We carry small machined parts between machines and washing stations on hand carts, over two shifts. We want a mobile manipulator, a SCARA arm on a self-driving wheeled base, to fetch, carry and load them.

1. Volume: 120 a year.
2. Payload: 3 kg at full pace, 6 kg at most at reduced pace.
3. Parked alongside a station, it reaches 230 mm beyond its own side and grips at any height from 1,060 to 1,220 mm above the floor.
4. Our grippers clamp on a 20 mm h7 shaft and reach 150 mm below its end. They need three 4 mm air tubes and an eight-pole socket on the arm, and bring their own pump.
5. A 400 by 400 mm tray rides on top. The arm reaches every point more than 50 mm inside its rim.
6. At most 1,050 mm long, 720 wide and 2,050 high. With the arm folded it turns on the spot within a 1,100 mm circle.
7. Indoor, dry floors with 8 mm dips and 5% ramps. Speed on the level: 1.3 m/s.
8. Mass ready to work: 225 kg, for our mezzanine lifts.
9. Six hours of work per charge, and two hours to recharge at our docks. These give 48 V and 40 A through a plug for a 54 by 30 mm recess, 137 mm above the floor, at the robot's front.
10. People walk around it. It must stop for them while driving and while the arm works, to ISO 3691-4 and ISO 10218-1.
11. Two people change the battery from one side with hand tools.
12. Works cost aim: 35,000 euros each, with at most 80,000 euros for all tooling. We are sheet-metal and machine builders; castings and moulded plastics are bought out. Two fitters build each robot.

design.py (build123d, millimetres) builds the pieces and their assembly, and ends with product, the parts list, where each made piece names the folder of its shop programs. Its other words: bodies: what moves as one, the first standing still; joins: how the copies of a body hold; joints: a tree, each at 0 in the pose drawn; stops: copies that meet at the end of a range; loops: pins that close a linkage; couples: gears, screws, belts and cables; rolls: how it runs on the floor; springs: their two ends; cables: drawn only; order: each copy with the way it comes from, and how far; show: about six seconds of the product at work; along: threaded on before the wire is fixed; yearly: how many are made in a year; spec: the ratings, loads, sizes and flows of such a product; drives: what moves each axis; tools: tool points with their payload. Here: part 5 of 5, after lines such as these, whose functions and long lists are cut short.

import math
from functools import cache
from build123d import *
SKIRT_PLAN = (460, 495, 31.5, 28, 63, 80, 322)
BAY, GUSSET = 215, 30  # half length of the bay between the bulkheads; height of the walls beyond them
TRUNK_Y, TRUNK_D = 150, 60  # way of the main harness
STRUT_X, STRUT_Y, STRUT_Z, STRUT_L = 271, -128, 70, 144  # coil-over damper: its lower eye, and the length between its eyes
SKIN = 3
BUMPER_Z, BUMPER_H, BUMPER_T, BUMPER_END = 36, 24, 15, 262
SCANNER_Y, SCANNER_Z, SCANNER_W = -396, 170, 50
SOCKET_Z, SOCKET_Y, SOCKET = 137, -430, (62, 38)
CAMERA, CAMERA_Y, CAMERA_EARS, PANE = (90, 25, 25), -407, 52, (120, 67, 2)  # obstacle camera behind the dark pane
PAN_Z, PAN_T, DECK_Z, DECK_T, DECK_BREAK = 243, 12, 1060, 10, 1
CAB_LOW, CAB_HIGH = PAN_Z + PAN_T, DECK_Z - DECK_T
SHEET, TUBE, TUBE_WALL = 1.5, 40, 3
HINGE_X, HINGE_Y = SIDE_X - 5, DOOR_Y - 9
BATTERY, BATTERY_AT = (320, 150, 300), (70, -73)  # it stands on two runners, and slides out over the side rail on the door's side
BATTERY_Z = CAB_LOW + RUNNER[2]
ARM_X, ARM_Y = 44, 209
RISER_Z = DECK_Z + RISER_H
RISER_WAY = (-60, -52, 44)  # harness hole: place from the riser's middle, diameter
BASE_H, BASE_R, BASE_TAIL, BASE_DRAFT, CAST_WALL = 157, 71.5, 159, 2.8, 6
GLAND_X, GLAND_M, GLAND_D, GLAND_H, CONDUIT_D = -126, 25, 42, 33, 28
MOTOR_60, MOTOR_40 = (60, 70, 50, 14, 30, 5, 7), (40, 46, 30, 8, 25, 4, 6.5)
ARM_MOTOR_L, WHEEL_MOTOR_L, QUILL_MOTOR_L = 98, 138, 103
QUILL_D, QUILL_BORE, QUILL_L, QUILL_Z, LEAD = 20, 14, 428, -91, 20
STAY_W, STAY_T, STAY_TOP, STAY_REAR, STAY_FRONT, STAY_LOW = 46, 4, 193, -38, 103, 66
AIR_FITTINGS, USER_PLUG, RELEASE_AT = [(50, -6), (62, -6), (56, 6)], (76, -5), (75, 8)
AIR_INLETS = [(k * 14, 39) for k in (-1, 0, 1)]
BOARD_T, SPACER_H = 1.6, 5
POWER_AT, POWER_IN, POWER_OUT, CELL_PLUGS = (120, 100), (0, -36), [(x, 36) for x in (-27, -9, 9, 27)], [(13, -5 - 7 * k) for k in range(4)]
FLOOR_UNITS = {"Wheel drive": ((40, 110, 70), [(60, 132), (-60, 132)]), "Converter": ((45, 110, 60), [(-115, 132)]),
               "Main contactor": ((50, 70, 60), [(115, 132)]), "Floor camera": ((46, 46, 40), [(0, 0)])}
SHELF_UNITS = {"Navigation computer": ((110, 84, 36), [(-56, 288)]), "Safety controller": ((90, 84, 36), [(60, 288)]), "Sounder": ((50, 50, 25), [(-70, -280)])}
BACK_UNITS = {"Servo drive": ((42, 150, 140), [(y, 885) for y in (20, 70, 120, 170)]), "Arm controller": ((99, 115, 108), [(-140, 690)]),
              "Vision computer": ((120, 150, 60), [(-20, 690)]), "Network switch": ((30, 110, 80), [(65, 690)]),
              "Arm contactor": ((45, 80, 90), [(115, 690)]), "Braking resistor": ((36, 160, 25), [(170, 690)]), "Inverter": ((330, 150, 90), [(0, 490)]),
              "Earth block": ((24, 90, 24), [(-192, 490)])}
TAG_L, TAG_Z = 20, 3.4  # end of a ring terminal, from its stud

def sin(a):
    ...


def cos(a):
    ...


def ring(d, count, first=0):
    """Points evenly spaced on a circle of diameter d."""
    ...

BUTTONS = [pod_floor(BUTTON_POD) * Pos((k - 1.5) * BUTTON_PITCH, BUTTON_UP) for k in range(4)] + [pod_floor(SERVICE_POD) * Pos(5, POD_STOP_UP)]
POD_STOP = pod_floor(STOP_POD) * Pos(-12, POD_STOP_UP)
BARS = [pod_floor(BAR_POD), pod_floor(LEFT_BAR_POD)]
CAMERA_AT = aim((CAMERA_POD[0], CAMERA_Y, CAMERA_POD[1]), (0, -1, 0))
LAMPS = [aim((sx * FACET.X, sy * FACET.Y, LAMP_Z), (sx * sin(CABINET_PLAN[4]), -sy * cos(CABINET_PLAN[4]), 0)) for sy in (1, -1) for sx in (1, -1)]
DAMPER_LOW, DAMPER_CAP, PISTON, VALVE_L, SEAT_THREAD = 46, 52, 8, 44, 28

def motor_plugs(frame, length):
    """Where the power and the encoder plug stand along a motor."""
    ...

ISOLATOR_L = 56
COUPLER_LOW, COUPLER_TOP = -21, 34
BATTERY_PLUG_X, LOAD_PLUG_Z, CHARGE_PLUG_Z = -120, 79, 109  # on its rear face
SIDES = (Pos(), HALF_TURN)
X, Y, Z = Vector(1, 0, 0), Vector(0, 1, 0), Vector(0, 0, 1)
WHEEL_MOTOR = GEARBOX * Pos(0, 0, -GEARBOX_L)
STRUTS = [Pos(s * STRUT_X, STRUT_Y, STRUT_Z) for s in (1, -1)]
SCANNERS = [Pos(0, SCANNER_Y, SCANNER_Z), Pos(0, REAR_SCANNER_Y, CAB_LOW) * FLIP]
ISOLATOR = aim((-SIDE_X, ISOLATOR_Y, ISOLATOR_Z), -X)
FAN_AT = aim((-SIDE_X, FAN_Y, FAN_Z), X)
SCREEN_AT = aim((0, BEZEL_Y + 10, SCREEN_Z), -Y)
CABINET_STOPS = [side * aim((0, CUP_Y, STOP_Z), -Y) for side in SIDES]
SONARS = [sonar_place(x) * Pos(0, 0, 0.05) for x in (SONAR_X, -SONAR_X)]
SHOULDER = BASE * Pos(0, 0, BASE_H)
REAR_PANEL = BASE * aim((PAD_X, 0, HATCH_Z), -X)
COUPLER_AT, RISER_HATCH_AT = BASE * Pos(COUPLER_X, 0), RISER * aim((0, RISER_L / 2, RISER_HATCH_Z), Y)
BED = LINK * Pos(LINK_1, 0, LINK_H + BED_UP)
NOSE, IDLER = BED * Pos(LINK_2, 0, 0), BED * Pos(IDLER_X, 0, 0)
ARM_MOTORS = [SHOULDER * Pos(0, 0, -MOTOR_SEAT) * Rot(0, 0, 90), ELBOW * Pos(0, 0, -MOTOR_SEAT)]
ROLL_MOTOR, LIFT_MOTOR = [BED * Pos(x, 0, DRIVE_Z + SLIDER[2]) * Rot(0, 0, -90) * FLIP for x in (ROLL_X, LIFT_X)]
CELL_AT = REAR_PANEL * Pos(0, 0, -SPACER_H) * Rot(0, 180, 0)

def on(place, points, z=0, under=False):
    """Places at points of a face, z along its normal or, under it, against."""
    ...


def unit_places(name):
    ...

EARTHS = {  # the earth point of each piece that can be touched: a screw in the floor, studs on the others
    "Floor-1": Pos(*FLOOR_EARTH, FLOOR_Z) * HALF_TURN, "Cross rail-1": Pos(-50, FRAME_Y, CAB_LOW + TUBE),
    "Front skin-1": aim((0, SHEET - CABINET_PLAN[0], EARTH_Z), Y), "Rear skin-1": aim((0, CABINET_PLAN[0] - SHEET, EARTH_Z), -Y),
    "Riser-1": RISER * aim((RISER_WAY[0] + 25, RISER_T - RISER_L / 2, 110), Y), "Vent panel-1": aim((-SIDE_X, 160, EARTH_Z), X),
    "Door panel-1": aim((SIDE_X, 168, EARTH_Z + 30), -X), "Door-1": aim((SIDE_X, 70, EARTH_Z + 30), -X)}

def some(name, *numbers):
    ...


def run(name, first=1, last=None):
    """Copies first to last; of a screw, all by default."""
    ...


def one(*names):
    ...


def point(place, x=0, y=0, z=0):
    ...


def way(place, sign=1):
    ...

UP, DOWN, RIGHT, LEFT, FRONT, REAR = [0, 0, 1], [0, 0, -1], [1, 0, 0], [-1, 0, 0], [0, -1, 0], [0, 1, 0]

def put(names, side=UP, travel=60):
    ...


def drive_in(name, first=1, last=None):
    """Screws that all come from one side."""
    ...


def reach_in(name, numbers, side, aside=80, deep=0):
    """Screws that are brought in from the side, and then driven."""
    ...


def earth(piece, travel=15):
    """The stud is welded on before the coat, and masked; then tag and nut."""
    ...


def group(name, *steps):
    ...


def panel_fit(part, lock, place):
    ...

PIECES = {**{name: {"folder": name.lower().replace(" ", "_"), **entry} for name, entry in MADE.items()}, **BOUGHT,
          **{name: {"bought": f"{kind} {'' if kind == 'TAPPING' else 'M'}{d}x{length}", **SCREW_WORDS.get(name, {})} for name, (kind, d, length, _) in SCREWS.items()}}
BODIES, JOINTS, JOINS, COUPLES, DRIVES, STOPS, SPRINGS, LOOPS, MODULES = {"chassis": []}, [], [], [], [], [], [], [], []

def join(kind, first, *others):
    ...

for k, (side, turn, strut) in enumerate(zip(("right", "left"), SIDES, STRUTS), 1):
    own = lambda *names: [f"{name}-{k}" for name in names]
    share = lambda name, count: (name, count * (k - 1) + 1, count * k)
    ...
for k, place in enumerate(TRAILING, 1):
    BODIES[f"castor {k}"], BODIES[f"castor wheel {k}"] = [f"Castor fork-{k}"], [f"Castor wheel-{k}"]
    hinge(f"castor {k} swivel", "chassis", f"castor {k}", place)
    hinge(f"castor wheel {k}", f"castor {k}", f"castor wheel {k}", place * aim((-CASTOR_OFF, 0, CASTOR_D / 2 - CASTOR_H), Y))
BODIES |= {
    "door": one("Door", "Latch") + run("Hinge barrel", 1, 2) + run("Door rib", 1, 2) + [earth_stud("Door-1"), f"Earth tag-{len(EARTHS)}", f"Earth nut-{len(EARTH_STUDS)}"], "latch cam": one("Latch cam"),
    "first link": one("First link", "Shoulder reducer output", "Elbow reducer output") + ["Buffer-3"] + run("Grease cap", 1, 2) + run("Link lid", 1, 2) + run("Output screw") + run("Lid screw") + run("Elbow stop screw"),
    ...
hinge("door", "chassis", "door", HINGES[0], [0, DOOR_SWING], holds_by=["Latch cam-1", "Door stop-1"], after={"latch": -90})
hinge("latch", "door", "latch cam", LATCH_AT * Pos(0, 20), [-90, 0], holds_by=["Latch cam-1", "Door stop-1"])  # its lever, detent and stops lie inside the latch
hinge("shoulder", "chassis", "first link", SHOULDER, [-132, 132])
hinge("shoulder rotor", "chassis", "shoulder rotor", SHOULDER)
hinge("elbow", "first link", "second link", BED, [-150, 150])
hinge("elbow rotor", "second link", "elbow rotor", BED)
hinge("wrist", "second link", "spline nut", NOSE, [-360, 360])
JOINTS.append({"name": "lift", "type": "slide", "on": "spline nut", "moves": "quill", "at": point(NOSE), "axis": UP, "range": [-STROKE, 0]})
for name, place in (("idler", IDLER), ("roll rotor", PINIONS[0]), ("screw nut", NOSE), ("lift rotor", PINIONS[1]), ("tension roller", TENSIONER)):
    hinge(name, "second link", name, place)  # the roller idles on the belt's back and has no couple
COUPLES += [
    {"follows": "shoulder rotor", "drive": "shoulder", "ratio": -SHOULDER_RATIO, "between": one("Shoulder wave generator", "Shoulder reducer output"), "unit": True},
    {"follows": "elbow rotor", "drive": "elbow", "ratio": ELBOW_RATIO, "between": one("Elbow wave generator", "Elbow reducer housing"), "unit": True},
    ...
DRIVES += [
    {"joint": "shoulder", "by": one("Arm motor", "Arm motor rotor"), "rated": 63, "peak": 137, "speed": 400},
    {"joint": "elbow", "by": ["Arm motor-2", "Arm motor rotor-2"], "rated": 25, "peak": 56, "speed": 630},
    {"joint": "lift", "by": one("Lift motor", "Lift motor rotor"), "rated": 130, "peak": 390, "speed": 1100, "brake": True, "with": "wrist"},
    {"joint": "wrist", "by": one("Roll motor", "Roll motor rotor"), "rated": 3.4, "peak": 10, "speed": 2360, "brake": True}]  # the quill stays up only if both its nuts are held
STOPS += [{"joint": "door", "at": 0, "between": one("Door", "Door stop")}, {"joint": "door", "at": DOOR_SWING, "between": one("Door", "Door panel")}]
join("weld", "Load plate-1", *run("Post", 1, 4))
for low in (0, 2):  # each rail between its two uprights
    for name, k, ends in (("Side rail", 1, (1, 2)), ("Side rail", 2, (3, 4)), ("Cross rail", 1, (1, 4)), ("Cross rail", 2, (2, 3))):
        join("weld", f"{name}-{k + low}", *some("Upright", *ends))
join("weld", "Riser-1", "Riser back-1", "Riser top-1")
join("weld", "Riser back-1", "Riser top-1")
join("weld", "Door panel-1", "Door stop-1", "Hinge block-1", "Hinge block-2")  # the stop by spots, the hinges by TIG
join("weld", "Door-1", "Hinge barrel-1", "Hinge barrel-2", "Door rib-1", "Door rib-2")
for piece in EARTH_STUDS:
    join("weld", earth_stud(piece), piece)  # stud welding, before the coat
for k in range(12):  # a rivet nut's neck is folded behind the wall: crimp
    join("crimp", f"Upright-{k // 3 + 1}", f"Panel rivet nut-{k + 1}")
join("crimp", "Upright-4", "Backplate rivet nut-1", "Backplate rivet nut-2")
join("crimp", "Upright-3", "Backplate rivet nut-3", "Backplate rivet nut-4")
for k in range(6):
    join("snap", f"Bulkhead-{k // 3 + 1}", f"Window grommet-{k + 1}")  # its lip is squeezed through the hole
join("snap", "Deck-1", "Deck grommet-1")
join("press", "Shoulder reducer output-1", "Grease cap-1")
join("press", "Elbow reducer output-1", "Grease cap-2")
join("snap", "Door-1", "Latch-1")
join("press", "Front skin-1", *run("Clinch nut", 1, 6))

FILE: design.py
join("press", "Rear skin-1", *run("Clinch nut", 7, 12))
join("press", "Fascia-1", *run("Ledge insert", 1, 2))
join("press", "Screen bezel-1", *run("Screen insert", 1, 4))
join("glue", "Front skin-1", "Screen bezel-1", "Stop cup-1")
join("glue", "Rear skin-1", "Stop cup-2")
join("glue", "Fascia-1", "Right lens-1", "Left lens-1", "Camera window-1")
join("press", "Riser top-1", *run("Foot dowel", 1, 2))
join("press", "Second link-1", *run("Drive dowel", 1, 4))
join("press", "Elbow striker screw-1", "Striker sleeve-1")
join("press", "Drive plate-1", "Idler bearing outer ring-2")
join("press", "Idler shaft-1", "Idler pinion-1", *run("Idler bearing inner ring", 1, 2))  # the pinion on its knurl; the upper ring is a push fit
join("clamp", "Quill-1", *run("Stop collar", 1, 2))
join("snap", "Rear panel-1", *run("Air inlet", 1, 3))
join("snap", "Conduit stay-1", *run("Air fitting", 1, 3), "User socket-1", "Brake release button-1")


def flatten(*parts):
    return [step for part in parts for step in (part if isinstance(part, list) else [part])]


def arm_joint(name, k, side, back):
    """Reducer, seal, adapter and motor; side is where the motor comes from."""
    return [put(one(f"{name} reducer housing", f"{name} reducer output", f"{name} wave generator"), side, 80), put(f"{name} O-ring-1", side, 80), put(f"{name} adapter-1", side, 80),
            drive_in("Reducer screw", 8 * k - 7, 8 * k), put(f"Motor O-ring-{k}", side, 10), put([f"Arm motor-{k}", f"Arm motor rotor-{k}"], side), drive_in("Motor screw", 4 * k + 5, 4 * k + 8),
            put(f"Wave generator screw-{k}", back, 50), put(f"Grease cap-{k}", back, 10)]


def end_skin(name, k, side, lamp):
    inward = [-v for v in side]
    steps = [*earth(f"{name}-1"), put(run("Clinch nut", 6 * k - 5, 6 * k), side, 10), put(f"Stop cup-{k}", inward, 30), *panel_fit(f"Cabinet stop button-{k}", f"Panel nut-{k + 3}", CABINET_STOPS[k - 1])]
    for j in (1, 2):
        steps += panel_fit(f"{lamp}-{j}", f"Panel nut-{2 * k + j + 3}", LAMPS[2 * k + j - 3])
    if k == 1:
        steps += [put("Screen bezel-1", inward, 30), put(run("Screen insert", 1, 4), inward, 10), put("Touchscreen-1", inward, 30), drive_in("Screen screw")]
    return [group(name.lower(), f"{name}-1", *steps), put(f"@{name.lower()}", side, 100),
            reach_in("Skin screw", range(6 * k - 5, 6 * k - 2), RIGHT, deep=TUBE), reach_in("Skin screw", range(6 * k - 2, 6 * k + 1), LEFT, deep=TUBE)]


def fitted(units):
    return [f"{name}-{k + 1}" for name, (_, spots) in units.items() for k in range(len(spots))]


ORDER = flatten(
    {"put": ["Floor-1"]}, put(run("Side wall", 1, 2)), put("Bulkhead-1", UP, 140), put("Bulkhead-2", UP, 140), put("Front castor plate-1", FRONT, 140), put("Rear castor plate-1", REAR, 140),
    put("Strut tower-1", RIGHT), put("Strut tower-2", LEFT), put(run("Pivot ear", 1, 2)),
    [{"put": [f"Pin nut-{k}"], "path": [[x, 0, 0], [0, 0, 140]]} for k, x in ((1, -70), (2, 70))],
    [put([f"Castor {part}-{k}" for part in ("top", "fork", "wheel")], DOWN, 110) for k in (1, 2, 3, 4)],
    reach_in("Castor screw", [k for k in range(1, 17) if k % 4 in (1, 2)], RIGHT, 6), reach_in("Castor screw", [k for k in range(1, 17) if k % 4 in (3, 0)], LEFT, 6),
    put("Earth washer-1", UP, 15), put("Earth tag-1", UP, 15), drive_in("Earth screw"),  # the coat is masked under the washer
    put(run("Window grommet", 1, 3), REAR, 15), put(run("Window grommet", 4, 6), FRONT, 15),
    MODULES, put(fitted(FLOOR_UNITS) + fitted(SHELF_UNITS), UP, 140), drive_in("Unit screw"),
    group("load plate", "Load plate-1", put(run("Post", 1, 4))), put("@load plate"), drive_in("Load plate screw"),
    put(run("Skirt bracket", 1, 4)), drive_in("Bracket screw"), put("Arch trim-1", RIGHT), put("Arch trim-2", LEFT), put(run("Bracket foot", 1, 3)), drive_in("Foot screw"),
    group("bottom plate", "Bottom plate-1", put(run("Battery runner", 1, 2)), drive_in("Runner screw")),
    put("@bottom plate"), drive_in("Post screw"), put("Harness sleeve-1", UP, 110), drive_in("Sleeve screw"), put(run("Board spacer", 1, 4), UP, 10), put("Power board-1", UP, 10), drive_in("Board screw"),
    group("fascia", "Fascia-1", put(run("Ledge insert", 1, 2), UP, 10), put(run("Fascia bracket", 1, 2), REAR, 30), drive_in("Fascia screw"), put("Charging socket-1", REAR, 30), drive_in("Socket screw"),
          put("Obstacle camera-1", REAR, 30), drive_in("Camera screw"), put("Camera window-1", FRONT, 30),
          *flatten(*[panel_fit(f"Push button-{k}", f"Button nut-{k}", place) for k, place in enumerate(BUTTONS, 1)]), *panel_fit("Base stop button-1", "Panel nut-1", POD_STOP),
          *flatten(*[[put(f"Light board-{k}", FRONT, 30), put(run("Light board screw", 2 * k - 1, 2 * k), way(BARS[k - 1]), 30),
                     put(run("Light board nut", 2 * k - 1, 2 * k), way(BARS[k - 1], -1), 10), put(("Right lens-1", "Left lens-1")[k - 1], FRONT, 30)] for k in (1, 2)])),
    group("scanner", "Scanner bracket-1", put("Laser scanner-1"), drive_in("Scanner screw", 1, 2)),
    group("rear cover", "Rear cover-1", *flatten(*[panel_fit(f"Ultrasonic sensor-{k}", f"Panel nut-{k + 1}", place) for k, place in enumerate(SONARS, 1)])),
    put("@rear cover", REAR, 490), put("Front cover-1", FRONT, 470), drive_in("Cover screw", 1, 4), drive_in("Cover screw", 5, 8),
    {"put": ["@scanner"], "path": [[0, 0, -42], [0, -150, 0]]}, drive_in("Nose screw", 5, 6), put("@fascia", FRONT, 150), drive_in("Nose screw", 1, 4), drive_in("Ledge screw"),
    put("Skirt-1", FRONT, 360), put("Skirt-2", REAR, 360), drive_in("Skirt screw", 1, 4), drive_in("Skirt screw", 5, 8), put("Bumper-1", FRONT, 220), put("Bumper-2", REAR, 220),
    group("rear scanner", "Scanner hanger-1", put("Laser scanner-2", DOWN), drive_in("Scanner screw", 3, 4)), put("@rear scanner", UP, 80), drive_in("Scanner screw", 5, 6),
    group("frame", "Upright-1", put(some("Side rail", 1, 3), FRONT), put("Upright-2", FRONT), put(run("Cross rail", 1, 4), LEFT), put(some("Upright", 3, 4), LEFT), put(some("Side rail", 2, 4), LEFT),
          *earth("Cross rail-1"), put(run("Panel rivet nut", 1, 6), RIGHT, 15), put(run("Panel rivet nut", 7, 12), LEFT, 15), put(run("Backplate rivet nut", 1, 4), RIGHT, 20)),
    put("@frame"), put(run("Frame screw", 1, 8)),
    group("backplate", "Backplate-1", put(fitted(BACK_UNITS), RIGHT, 20), drive_in("Backplate unit screw")), {"put": ["@backplate"], "path": [[40, 0, 0], [0, 480, 0]]},
    reach_in("Backplate screw", (1, 2), REAR), reach_in("Backplate screw", (3, 4), FRONT), put("Deck-1"), put("Deck grommet-1", UP, 20),
    [reach_in("Frame screw", pair, side, deep=TUBE) for pair, side in (((9, 10), RIGHT), ((11, 12), LEFT), ((13, 15), REAR), ((14, 16), FRONT))],
    end_skin("Front skin", 1, FRONT, "Green lamp"), end_skin("Rear skin", 2, REAR, "Blue lamp"),
    put(run("Tray stop", 1, 4)), drive_in("Tray stop screw"),
    group("riser", "Riser-1", *earth("Riser-1"), put("Riser back-1", REAR), put("Riser top-1"), put(run("Foot dowel", 1, 2), UP, 20), put("Riser angle-1", RIGHT), put("Riser angle-2", LEFT),
          drive_in("Angle bolt", 1, 2), drive_in("Angle bolt", 3, 4), put(some("Angle nut", 1, 2), LEFT, 15), put(some("Angle nut", 3, 4), RIGHT, 15),
          put(one("Arm socket", "Arm plug")), drive_in("Arm socket screw"), put("Arm base-1"), drive_in("Arm foot screw")),
    put("@riser"), drive_in("Angle screw"), put("Riser hatch-1", REAR, 20), drive_in("Hatch screw"),
    group("shoulder", "Shoulder plate-1", *arm_joint("Shoulder", 1, DOWN, UP)), put("@shoulder", UP, 170), drive_in("Shoulder plate screw"), put(some("Buffer", 1, 2), UP, 15),
    group("gland", "Gland plate-1", put("Conduit gland-1", UP, 20), put("Gland nut-1", DOWN, 15)), put("@gland", UP, 20), drive_in("Gland plate screw"),
    group("rear panel", "Rear panel-1", put(run("Air inlet", 1, 3), LEFT, 15), put(run("Board spacer", 5, 8), RIGHT, 10), put("Cell board-1", RIGHT, 10), drive_in("Cell board screw")), put("@rear panel", LEFT, 30), drive_in("Rear panel screw"),
    group("first link", "First link-1", put("Buffer-3", DOWN, 15), drive_in("Elbow stop screw")), put("@first link"), drive_in("Output screw", 1, 8), put("Link lid-1"), drive_in("Lid screw", 1, 4),
    group("second link", "Second link-1", put(run("Drive dowel", 1, 4), UP, 20), drive_in("Elbow striker screw"), put("Striker sleeve-1", DOWN, 10), *arm_joint("Elbow", 2, UP, DOWN),
          put(one("Spline nut ring", "Spline nut"), DOWN), drive_in("Spline ring screw")),
    put("@second link"), put(run("Output screw", 9), DOWN, 70), put("Link lid-2", DOWN), drive_in("Lid screw", 5, 8),
    group("idler", "Idler shaft-1", put("Idler pinion-1", DOWN, 40), put(one("Idler bearing inner ring", "Idler bearing outer ring"), DOWN, 15),  # pressed on by its inner ring
          put("Idler pulley-1", UP, 40), put("Set screw-3", RIGHT, 25), put("Set screw-8", REAR, 25)),
    [group(f"{name.lower()} motor", one(f"{name} motor", f"{name} motor rotor"), put(f"Motor plate-{k}", DOWN, 40), drive_in("Small motor screw", 4 * k - 3, 4 * k),
           put(f"{name} pinion-1", DOWN, 30), put(f"Set screw-{k}", FRONT, 20), put(f"Set screw-{k + 5}", RIGHT, 20)) for k, name in enumerate(("Roll", "Lift"), 1)],
    group("drive plate", "Drive plate-1", put(["Idler bearing inner ring-2", "Idler bearing outer ring-2"], DOWN, 15), put("@roll motor"), put("@idler", DOWN, 30), put("First roll belt-1", DOWN, 50), drive_in("Motor plate screw", 1, 4),
          put("Tension pin-1", DOWN, 40), put("Tension washer-1", UP, 10), drive_in("Tension screw"), put(one("Tension roller core", "Tension roller"), DOWN, 30), drive_in("Roller screw"), put("Second roll belt-1", DOWN, 40)),
    put("@drive plate", UP, 80), drive_in("Drive plate screw", 1, 4), put("Roll pulley-1"), drive_in("Roll pulley screw"),  # the nose is still open: the pulley drops into the slack belt, and the roller is set
    group("lift plate", "Lift plate-1", put(one("Screw nut ring", "Screw nut", "Quill"), UP, 170), drive_in("Lift ring screw"),
          put("Lift pulley-1", DOWN, 150), drive_in("Lift pulley screw"), put("@lift motor"), put("Lift belt-1", DOWN, 150), drive_in("Motor plate screw", 5, 8)),
    put("@lift plate", UP, 200), drive_in("Drive plate screw", 5, 8),
    group("stay", "Conduit stay-1", put("Conduit gland-2", UP, 20), put("Gland nut-2", DOWN, 15), put(run("Air fitting", 1, 3) + one("User socket", "Brake release button"), UP, 15)),
    put("@stay", UP, 150), drive_in("Stay screw"), put("Arm cover-1", UP, 300),
    drive_in("Roof screw"), drive_in("Lower tail screw"), drive_in("Upper tail screw"), put("Stop collar-1", DOWN), put("Stop collar-2"), drive_in("Collar screw"),
    group("vent panel", "Vent panel-1", *earth("Vent panel-1"), put("Fan-1", RIGHT, 30), drive_in("Fan screw"), put("Fan guard-1", RIGHT, 15), put(run("Fan nut", 1, 4), RIGHT, 10),
          put("Isolator-1", RIGHT, 40), put("Panel nut-10", LEFT, 35)), put("@vent panel", LEFT, 80), drive_in("Panel screw", 7, 12),
    put("Battery-1", RIGHT, 400),  # level over the side rail, onto its runners
    reach_in("Battery screw", (1, 2), RIGHT, 400, TUBE), reach_in("Battery screw", (3, 4), RIGHT, 400, TUBE),
    group("door", "Door panel-1", put("Door stop-1", LEFT, 10), put("Door-1", RIGHT, 10), put(one("Hinge block", "Hinge barrel"), LEFT, 20), put(["Hinge block-2", "Hinge barrel-2"], LEFT, 20),
          put(run("Door rib", 1, 2), LEFT, 10), *earth("Door panel-1"), *earth("Door-1"), put("Latch-1", RIGHT, 30), put("Latch cam-1", LEFT, 30)),
    put("@door", RIGHT), drive_in("Panel screw", 1, 6))

# Supply and wiring
#   48 V, 80 A (16 mm2): the power button switches the battery on; its plus goes through the padlockable isolator to the main contactor's input studs, which feed the
#     converter (8 A, 1 mm2) ahead of the contacts; behind the contacts hang two wheel drives (15 A, 45 A peak each, 2.5 mm2) and the inverter (45 A)
#   Charge, 40 A (10 mm2): front socket - harness sleeve - the battery's charge port, which stays dead until the dock closes the pilot pins
#   24 V, 12 A (1.5 mm2): converter - power board behind the locked door - navigation computer, arm controller, vision computer with the switch (5 A fuses), safety controller (7.5 A);
#     from the safety controller 24 V goes on with the stop lines to every drive's logic and brake output, so that encoders and brake releases work through a stop
#   230 V, 8 A: inverter - residual current breaker and arm contactor - four servo drives (2.8 A, 10 A peak each); links join their DC buses, and the shoulder's drive switches the braking resistor
#   Earth: the inverter's neutral is bonded to the earth block; deck and bottom plate are earthed by the frame's screws, the arm's castings by the motor cables' earth cores
#   Each motor has a power cable, which carries its brake's pair too (wheels, lift, wrist), and an encoder cable, both from its own drive; the wheels' are 4 x 1.5 mm2 and the pair
#   The arm's cables end on the socket in the riser's top. From its plug on, each line is a laced bundle of ETFE flex wires (0.5 mm2 for motors), whose contacts are housed after pulling
#   Encoder backup, 3.4 V: the cell board has a plug for each axis, and each lead joins that encoder's bundle in the arm's plug, so the counts outlast unplugging the arm
#   Safety controller: in come both scanners' OSSD pairs, three stop buttons, two safety edges, the wheel drives' encoder outputs and the reset, mode and release buttons.
#     It picks the scanners' fields by speed and direction (0.9 m at 1.5 m/s, for 0.6 m of run), and lets the arm move only when parked, inside a closed ring of fields
#     out to 2 m; once that is crossed, only the reset button restarts it.
#     A stop is of category 1: the drives ramp down (wheels 0.6 s, arm 0.3 s); then safe torque off, the brakes and both contactors drop. On a fault the arm's drives short their motors.
#     It also opens the dampers' lock valves, and lights the right bar and the corner lamps; its lines to the cabinet end on the arm contactor's terminals
#   Navigation computer: the scanners' data, obstacle and floor cameras, ultrasonic sensors, sounder, left bar, service button, the wheel drives' bus, the safety controller's state, and Ethernet to the switch
#   Arm controller: the servo drives' bus, fan, user socket and brake release; the touchscreen hangs on the vision computer
#   Air: three tubes from the arm base's rear panel to the stay on the second link, for a gripper's own pump; the robot has no compressor
RED, DARK, ORANGE, GREEN, GREY, BLUE, EARTH = "red plastic", "black rubber", "orange plastic", "green plastic", "grey plastic", "blue plastic", "green and yellow plastic"
CABLES = []


def mark(body, spot, heading):
    return [body, [round(v, 2) for v in spot], [round(v, 4) for v in Vector(heading).normalized()]]


def laid(body, d, *spots):
    """Marks along straight runs between spots, with each corner bent at 3.5 diameters."""
    spots = [Vector(p) for p in spots]
    marks = [mark(body, spots[0], spots[1] - spots[0])]
    for a, b, c in zip(spots, spots[1:], spots[2:]):
        u, v = (b - a).normalized(), (c - b).normalized()
        half, radius = u.get_angle(v) / 2, 3.5 * d
        back = radius * sin(half) / cos(half)
        marks += [mark(body, b - u * back, u), mark(body, b + (v - u).normalized() * (radius / cos(half) - radius), u + v), mark(body, b + v * back, v)]
    return [*marks, mark(body, spots[-1], spots[-1] - spots[-2])]


def lead(d, finish, *spots, then=(), body="chassis"):
    CABLES.append({"d": d, "finish": finish, "through": [*laid(body, d, *spots), *then]})


def socket(name, across=0, row=0, copy=0):
    """A point on a boxed unit's face: row -1, 0 or 1 along it; row -2 or 2 is on its end."""
    _, l, h = {**FLOOR_UNITS, **SHELF_UNITS, **BACK_UNITS}[name][0]
    return (unit_places(name)[copy] * (Pos(across, row * l / 3, h + 3) if abs(row) < 2 else Pos(across, row * (l + 4) / 4, 0.6 * h))).position


def at_x(spot, x):
    return Vector(x, spot.Y, spot.Z)


def at_z(spot, z):
    return Vector(spot.X, spot.Y, z)


def bridge(d, finish, a, b, z, body="chassis"):
    lead(d, finish, a, at_z(a, z), at_z(b, z), b, body=body)


def patch(d, finish, a, b, x):
    lead(d, finish, a, at_x(a, x), at_x(b, x), b)


def tail(place, length, free=16):
    """The back of a panel part, and a point straight behind it."""
    return [(place * Pos(0, 0, -length - more)).position for more in (0, free)]


def board_plug(spot):
    return Vector(POWER_AT[0] + spot[0], POWER_AT[1] + spot[1], CAB_LOW + SPACER_H + BOARD_T)


def trunk(d, finish, start, way_up, end):
    """From the bay up through the trunk hole, and across to a unit on the backplate."""
    foot = Vector(way_up[0], TRUNK_Y + way_up[1], start[-1].Z)
    lead(d, finish, *start, *[foot] * (foot != start[-1]), at_z(foot, end.Z - 60), at_x(end, foot.X), end)


def from_board(d, spot, z, way_down, *end):
    """From a plug of the power board over to the sleeve, and down into the bay."""
    start, hole = board_plug(spot), Vector(way_down[0], TRUNK_Y + way_down[1], z)
    lead(d, RED, start, at_z(start, z), hole, at_z(hole, end[0].Z), *end)


def up_sleeve(d, finish, start, way_up, *end):
    """From the bay up through the sleeve, and on over the cabinet's floor."""
    foot = Vector(way_up[0], TRUNK_Y + way_up[1], start[-1].Z)
    lead(d, finish, *start, foot, at_z(foot, end[0].Z), *end)


def to_charge_port(d, finish, start, across, way_up):
    """From the fascia through the front bulkhead's middle window and along the bay, then up to the battery."""
    plug = CHARGE_PLUG + X * across
    lane = [Vector(across, y, z) for y, z in ((-BAY - 35, SOCKET_Z), (35 - BAY, SOCKET_Z), (0, CHARGE_Z))]
    up_sleeve(d, finish, [*start, *lane], way_up, plug + Y * 30, plug)


def to_shelf(d, finish, start, lane, end):
    """Along a lane through a side window of the rear bulkhead, and down onto a unit on the rear shelf."""
    lead(d, finish, *start, (lane, end.Y, LANE_Z), (math.copysign(135, lane), end.Y, LANE_Z + 22), at_z(end, LANE_Z + 22), end)


def along_side(d, finish, start, lane, end):
    """The same from the front, through both bulkheads."""
    to_shelf(d, finish, [*start, (lane, -BAY - 25, LANE_Z)], lane, end)


# Base
LANE_Z, CHARGE_Z = 141, 143
LOAD_PLUG, CHARGE_PLUG = [Vector(*BATTERY_AT, BATTERY_Z) + (BATTERY_PLUG_X, BATTERY[1] / 2 + 8, z) for z in (LOAD_PLUG_Z, CHARGE_PLUG_Z)]
PAST_BATTERY, STUDS = LOAD_PLUG.Y + 20, socket("Main contactor")
SWITCH_IN, SWITCH_OUT = [(ISOLATOR * Pos(0, z, -ISOLATOR_L)).position for z in (9, -9)]
lead(8, RED, LOAD_PLUG - X * 7, LOAD_PLUG + (-7, 40, 0), at_x(LOAD_PLUG, -165) + Y * 40, SWITCH_IN + X * 40, SWITCH_IN)
up_sleeve(8, RED, [STUDS + (7, 10, 0), STUDS + (7, 10, 32)], (17, -8), Vector(17, 70, SWITCH_OUT.Z), (-150, PAST_BATTERY, SWITCH_OUT.Z), SWITCH_OUT + X * 40, SWITCH_OUT)
MINUS = socket("Main contactor", 7, -1)
up_sleeve(8, DARK, [MINUS, MINUS + Z * 32, at_x(MINUS, 45) + Z * 32], (8, -16), LOAD_PLUG + (7, 40, 0), LOAD_PLUG + X * 7)
for s, colour, way_up in ((-1, RED, (-19, -9)), (1, DARK, (-13, -16))):
    to_charge_port(6.5, colour, [(17 * s, SOCKET_Y + SKIN + 24, SOCKET_Z), (17 * s, -392, SOCKET_Z), (33 * s, -365, SOCKET_Z), (33 * s, -320, SOCKET_Z)], 20 * s, way_up)
    start = socket("Main contactor", 7 * s, 1) + Y * (2 + 5 * s)
    trunk(8, colour, [start, at_z(start, 131 + 5 * s)], (12 + 6 * s, 5 + 5 * s), socket("Inverter", 140 + 10 * s, -1))
for k, (across, z) in enumerate(((-4, 78), (8, 63))):
    start, end = at_z(socket("Main contactor", across, -2), z), at_z(socket("Wheel drive", -7, -2, k), z)
    lead(8, DARK, start, (start.X, 45, z), (end.X, 45, z), end)
bridge(6, DARK, STUDS + (-12, -14, 0), socket("Converter") - Y * 14, 118)
from_board(7, POWER_IN, 325, (9, -8), socket("Converter", 0, -1) + Z * 30, socket("Converter", 0, -1))
for d, spot, z, way_down, x, name in ((5, POWER_OUT[2], 305, (0, 22), -32, "Navigation computer"), (6, POWER_OUT[3], 315, (22, 2), 34, "Safety controller")):
    end = Vector(x, socket(name, 0, -2).Y, 122)
    from_board(d, spot, z, way_down, end - Y * 45, end)
for spot, name, y in ((POWER_OUT[0], "Arm controller", 40), (POWER_OUT[1], "Vision computer", 30)):
    start, end = board_plug(spot), socket(name, 0, -1)
    lead(5, RED, start, at_z(start, 345), (-100, y, 345), (-100, y, end.Z), at_x(end, -100), end)
to_charge_port(4, GREY, [(-8, SOCKET_Y + SKIN + 24, SOCKET_Z + 9), (-8, -392, SOCKET_Z + 9), (-40, -362, SOCKET_Z + 9), (-40, -315, SOCKET_Z + 9)], -27, (-24, -2))
to_charge_port(4, GREY, [*tail(BUTTONS[0], 30), (42, -315, SOCKET_Z + 9)], 27, (-16, 2))
for k, (side, s) in enumerate((("right", 1), ("left", -1))):
    for d, colour, across, row, z, along in zip((10, 6), (ORANGE, GREEN), (9, -10), (0, -1), (143, 129), motor_plugs(MOTOR_60, WHEEL_MOTOR_L)):
        start, plug = socket("Wheel drive", across * s, row, k), (SIDES[k] * WHEEL_MOTOR * Pos(8 * s, MOTOR_60[0] / 2 + 6, along)).position
        lead(d, colour, start, at_z(start, z), at_z(start, z) - Y * 4 * d, then=[mark(f"{side} rocker", plug, -Y)])
    valve = (STRUTS[k] * Pos(0, VALVE_L, STRUT_L)).position
    to_shelf(4, GREY, [valve, valve + Y * 30, at_x(valve, 132 * s) + Y * 30, (132 * s, 20, LANE_Z + 6), (162 * s, 80, LANE_Z)], 162 * s, socket("Safety controller", 5 + 10 * s, -1))
NAV_FACE, SAFE_FACE = socket("Navigation computer", 0, -2), socket("Safety controller", 0, -2)
lead(4, GREEN, socket("Floor camera", -12, 1), at_z(socket("Floor camera", -12, 1), 136), (-42, 80, 136), (-42, NAV_FACE.Y, 136))
for d, face, x, k in ((4, NAV_FACE, -42, 1), (5, SAFE_FACE, 42, 0)):
    end = socket("Wheel drive", 0, 1, k) + Y * 4
    lead(d, GREY, (x, face.Y, 125), (x, 203, 125), at_z(end, 125), end)
bridge(5, GREY, socket("Wheel drive", -9, 1) + Y * 11, socket("Wheel drive", 9, 1, 1) + Y * 11, 148)
bridge(4, GREEN, socket("Navigation computer", 30, 1), socket("Safety controller", -25, 1), LANE_Z + 22)
lead(4, GREY, (33, SAFE_FACE.Y, 131), (33, 200, 131), socket("Main contactor", 0, 2) + Y * 25, socket("Main contactor", 0, 2))
trunk(4, GREEN, [Vector(-22, NAV_FACE.Y, 136)], (-22, 4), socket("Network switch", 0, -1))
trunk(6, GREY, [Vector(23, SAFE_FACE.Y, 136), Vector(23, 200, 136)], (-6, -12), socket("Arm contactor", -11, -1))
BAR_TAILS = [[*tail(bar, 0, 18), tail(bar, 36)[0] + Z * 22] for bar in BARS]
EDGE_Z = BUMPER_Z + BUMPER_H / 2
FRONT_EDGE = [(0, -SKIRT_PLAN[0], EDGE_Z), (0, -385, EDGE_Z), (55, -365, EDGE_Z), (55, -365, 125)]
for k, start in enumerate([FRONT_EDGE, *[tail(button, 30) for button in BUTTONS[1:4]], BAR_TAILS[0], tail(POD_STOP, 40)]):
    along_side(4, GREY, start, 180 + 5 * k, socket("Safety controller", 30, k // 3 - 1) + Y * 6 * (k % 3 - 1))
lead(4, GREY, (0, SKIRT_PLAN[0], EDGE_Z), (0, 375, EDGE_Z), (40, 375, 130), (40, socket("Safety controller", 0, 2).Y, 130))
along_side(4, GREY, BAR_TAILS[1], -200, socket("Navigation computer", -40, 1))
along_side(4, GREY, tail(BUTTONS[4], 30), -206, socket("Navigation computer", -40, 1) + Y * 6)
for d, colour, x, lane, end in ((4, GREEN, -5, -190, socket("Navigation computer", -40, 0)), (5, GREY, 5, 172, socket("Safety controller", 20, 1) - Z * 2)):
    along_side(d, colour, [(x, SCANNER_Y + SCANNER_W / 2, SCANNER_Z + 15), (x, -330, SCANNER_Z + 15)], lane, end)
REAR_EYE, OVER_RAIL = SCANNERS[1].position, CAB_LOW + TUBE + 25
lead(5, GREY, REAR_EYE + X * 3, at_z(REAR_EYE + X * 3, OVER_RAIL), (-8, TRUNK_Y + 4, OVER_RAIL), (-8, TRUNK_Y + 4, 131), (24, 205, 128), (24, SAFE_FACE.Y, 128))
lead(4, GREEN, REAR_EYE - X * 3, at_z(REAR_EYE - X * 3, OVER_RAIL + 60), at_x(socket("Network switch", 6), -40), socket("Network switch", 6))
along_side(4, GREEN, tail(CAMERA_AT, CAMERA[2]), -174, socket("Navigation computer", -40, -1) - Y * 6)
along_side(4, GREY, [socket("Sounder"), socket("Sounder") + Z * 16], -182, socket("Navigation computer", -40, -1))
for place, across in zip(SONARS, (-35, 35)):
    end = socket("Navigation computer", across, 2)
    lead(4, GREY, *tail(place, 30), end + Y * 18, end)

# Cabinet
patch(7, DARK, socket("Inverter", 122, 1), socket("Arm contactor", 7, -1), -125)
patch(5, DARK, socket("Braking resistor", 0, 1), socket("Servo drive", 9, -1), -60)
patch(4, GREEN, socket("Arm controller", 0, 1), socket("Servo drive", -9), -70)
patch(4, GREEN, socket("Arm controller", 20), socket("Network switch", -5), -115)
patch(4, GREEN, socket("Vision computer", -10), socket("Network switch", 0, 1), -140)
patch(4, RED, socket("Vision computer", 30, -1), socket("Network switch", 6, -1), -146)
for k in range(4):
    patch(5, DARK, socket("Arm contactor", 8 * k - 12, 1), socket("Servo drive", -5, -1, k), -85)
    patch(4, GREY, socket("Arm contactor", 8 * k - 12, 1) - Z * 7, socket("Servo drive", -5, -1, k) + Z * 9, -76)
for k in range(3):
    patch(4, GREEN, socket("Servo drive", 9, 0, k), socket("Servo drive", -9, 0, k + 1), -86)
    patch(5, RED, socket("Servo drive", 6, -1, k) - Z * 11, socket("Servo drive", -6, -1, k + 1) - Z * 11, -82)  # DC bus
patch(4, GREY, socket("Arm controller", 30, 1), (FAN_AT * Pos(0, 0, 25)).position, -120)
SCREEN_TAIL = tail(SCREEN_AT, 28, 60)
lead(5, GREY, socket("Vision computer", 0, 1), at_x(socket("Vision computer", 0, 1), -40), *SCREEN_TAIL[::-1])
for k, back in enumerate([tail(place, 40, 40) for place in CABINET_STOPS] + [tail(place, 26, 110) for place in LAMPS]):
    start = socket("Arm contactor", 6 * k - 15)
    lead(4, GREY, start, at_x(start, -50 + 6 * k), *back[::-1])

# Protective earth: one wire from the block to each earth point, and one to the inverter
DECK_WAY, RUN_Z = Vector(RISER_WAY[0], ARM_Y + RISER_WAY[1], DECK_Z), 335
patch(3, EARTH, socket("Earth block", 0, 1), socket("Inverter", -140, 1), -130)
for k, (piece, stud) in enumerate(EARTHS.items()):
    start = socket("Earth block", 0, k // 4 - 1) + Z * (5 * (k % 4) - 7.5)
    end, before = [(stud * Pos(0, -TAG_L - more, TAG_Z)).position for more in (0, 25)]
    out = at_x(start, -135 + 4 * k)
    low = [start, out, at_z(out, RUN_Z)] + [(out.X, PAST_BATTERY, RUN_Z)] * (piece not in ("Front skin-1", "Vent panel-1"))
    if piece == "Floor-1":
        lead(3, EARTH, *low, (-3, TRUNK_Y - 20, RUN_Z), (-3, TRUNK_Y - 20, 100), before + (0, 8, 25), before + Y * 8, end)
    elif piece == "Riser-1":
        lead(3, EARTH, start, out, (out.X, PAST_BATTERY, out.Z), at_z(DECK_WAY, 600), at_z(DECK_WAY, DECK_Z + 30), before, end)
    elif piece == "Door-1":  # a loop of slack at the hinge
        lead(3, EARTH, *low, (HINGE_X - 90, HINGE_Y - 20, RUN_Z), (HINGE_X - 70, HINGE_Y - 20, RUN_Z + 20), then=[mark("door", end, Z)])
    else:
        lead(3, EARTH, *low, *[Vector(out.X, before.Y, RUN_Z)] * (piece == "Vent panel-1"), at_z(before, RUN_Z), *[before] * (piece == "Cross rail-1"), end)

# Arm: the conduit arches from the base to the second link and carries ten lines
FOOT_GLAND, HEAD_GLAND = (SHOULDER * Pos(GLAND_X, 0, GLAND_H)).position, (BED * Pos(0, 0, STAY_TOP + GLAND_H)).position
ARCH = [("chassis", -54, 1631, 71), ("first link", 190, 1830, -3), ("first link", 299, 1787, -43)]  # body, x, z, slope


def arch(x=0, y=0):
    """The way over the arch, for a line that lies at x, y in the head's gland."""
    marks = [("chassis", FOOT_GLAND.X, FOOT_GLAND.Z, 90), *ARCH, ("second link", HEAD_GLAND.X, HEAD_GLAND.Z, -90)]
    return [mark(body, (a - x * sin(slope), ARM_Y + y, z + x * cos(slope)), (cos(slope), 0, sin(slope))) for body, a, z, slope in marks]


def through_conduit(d, finish, start, lie, dip, *inside):
    foot = FOOT_GLAND + Vector(-lie[0], lie[1])
    spots = [(BED * Pos(*p)).position for p in ((*lie, STAY_TOP), (*lie, dip), *inside)]
    lead(d, finish, *start(foot), at_z(foot, FOOT_GLAND.Z - GLAND_H), then=arch(*lie) + laid("second link", d, *spots))


def contact(k, z=COUPLER_TOP):
    """Where line k meets the arm's connector: power and encoder of elbow, lift, wrist and shoulder, then the user's line."""
    return (COUPLER_AT * Pos(*CONTACTS[k], z)).position


def from_plug(k):
    return lambda foot: [contact(k), contact(k, COUPLER_TOP + 30), at_z(foot, RISER_Z + BASE_H - 40)]


def plugs_of(place, frame, length):
    return [(BED.inverse() * place * Pos(0, frame[0] / 2 + 4, z)).position for z in motor_plugs(frame, length)]


CABLES.append({"d": CONDUIT_D, "finish": "black plastic", "through": arch()})  # corrugated conduit, its ribs
LIES, WAYS = ring(13.2, 8) + [(0, 2.2), (0, -2.2)], ring(26, 9)
CONTACTS = [(x, y) for y in (16, 0, -16) for x in (-9, 0)] + [(9, -22), (9, 22), (9, 0)]
for k, start in enumerate([socket("Servo drive", across, 1, drive) for drive in (1, 2, 3, 0) for across in (-8, 8)] + [socket("Arm controller", 40, 1)]):  # from the cabinet to the socket
    hole = DECK_WAY + Vector(*WAYS[k])
    lead(*((6.5, ORANGE), (6, GREEN), (5, GREY))[k % 2 + 2 * (k == 8)], start, at_x(start, hole.X), at_z(hole, DECK_Z - 50), at_z(hole, DECK_Z + 30), contact(k, COUPLER_LOW - 40), contact(k, COUPLER_LOW))
(EP, EE), (RP, RE), (LP, LE) = plugs_of(ARM_MOTORS[1], MOTOR_60, ARM_MOTOR_L), plugs_of(ROLL_MOTOR, MOTOR_40, QUILL_MOTOR_L), plugs_of(LIFT_MOTOR, MOTOR_40, QUILL_MOTOR_L)

for k, (lie, dip, inside) in enumerate([  # power and encoder of elbow, lift and wrist
        (2, 165, [(30, EP.Y + 2, 165), (30, EP.Y + 2, EP.Z), (8, EP.Y + 2, EP.Z)]), (3, 167, [(-4.7, EE.Y + 1, 167), (-4.7, EE.Y + 1, EE.Z + 8.4)]),
        (0, 163, [(45, 28, 160), (115, 28, LP.Z), (LP.X, 28, LP.Z), (LP.X, 8, LP.Z)]), (1, 168, [(45, 27, 166), (115, 27, LE.Z), (LE.X, 27, LE.Z), (LE.X, 8, LE.Z)]),
        (6, 164, [(28, -36, 162), (RP.X, -36, RP.Z), (RP.X, -8, RP.Z)]), (7, 160, [(RE.X - 6, -4.7, 160)])]):
    through_conduit((4.5, 4)[k % 2], (ORANGE, GREEN)[k % 2], from_plug(k), LIES[lie], dip, *inside)
SHOULDER_PLUGS = [(ARM_MOTORS[0] * Pos(0, MOTOR_60[0] / 2 + 10, z)).position for z in motor_plugs(MOTOR_60, ARM_MOTOR_L)]
lead(4.5, ORANGE, contact(6), at_z(contact(6), SHOULDER_PLUGS[0].Z), SHOULDER_PLUGS[0] - X * 12, SHOULDER_PLUGS[0])
lead(4, GREEN, contact(7), contact(7, 62), at_z(SHOULDER_PLUGS[1] - X * 16 + Y * 6, RISER_Z + 62), SHOULDER_PLUGS[1] - X * 16 + Y * 6, SHOULDER_PLUGS[1] + Y * 6)
for spot, k in zip(CELL_PLUGS, (7, 1, 3, 5)):  # one backup lead for each encoder
    start, end = (CELL_AT * Pos(*spot, BOARD_T)).position, contact(k) + X * 3.5 - Y * 3.5
    lead(2.5, RED, start, start + X * 20, at_z(end, start.Z), end)
UNDER_STAY = STAY_TOP - STAY_T - 2.5
through_conduit(4, GREY, from_plug(8), LIES[9], 171, (*USER_PLUG, 171), (*USER_PLUG, UNDER_STAY))
for x, colour in ((-1, RED), (1, DARK)):
    bridge(1.8, colour, *[(BED * Pos(x, 0) * Pos(*spot, UNDER_STAY)).position for spot in (USER_PLUG, RELEASE_AT)], point(BED, z=UNDER_STAY - 9)[2], "second link")
for inlet, fitting, lie in zip(on(REAR_PANEL, AIR_INLETS, -2.5), AIR_FITTINGS[::-1], (8, 4, 5)):  # air lines for a gripper
    through_conduit(4, BLUE, lambda foot: [inlet.position, at_z(foot, inlet.position.Z)], LIES[lie], 171, (*fitting, 171), (*fitting, UNDER_STAY))

product = {
    "name": "Mobile manipulator: SCARA robot arm on a wheeled base",
    "yearly": 120,
    "pieces": PIECES, "bodies": BODIES, "joins": JOINS, "joints": JOINTS, "stops": STOPS, "couples": COUPLES, "springs": SPRINGS, "loops": LOOPS, "drives": DRIVES, "cables": CABLES, "order": ORDER,
    "rolls": {"along": FRONT, "wheels": [["right wheel", "Tyre-1"], ["left wheel", "Tyre-2"], *[[f"castor wheel {k}", f"Castor wheel-{k}"] for k in (1, 2, 3, 4)]]},
    "tools": [{"on": "Quill-1", "at": point(NOSE, z=QUILL_Z), "payload_kg": 6}],
    "show": [{"move": {"roll": 300}, "seconds": 1.2},
             {"move": {"shoulder": 45, "elbow": -80, "wrist": 90}, "seconds": 0.8}, {"move": {"lift": -190}, "seconds": 0.5}, {"move": {"lift": 0}, "seconds": 0.5},
             {"move": {"shoulder": -75, "elbow": -60, "wrist": -180}, "seconds": 1.1}, {"move": {"lift": -200}, "seconds": 0.5}, {"move": {"lift": 0}, "seconds": 0.5},
             {"move": {"shoulder": 0, "elbow": 0, "wrist": 0, "roll": 0}, "seconds": 1.3}],
    "spec": {"size": [950, None, None], "grams": 225000, "volts": 48, "run_hours": 6},
}
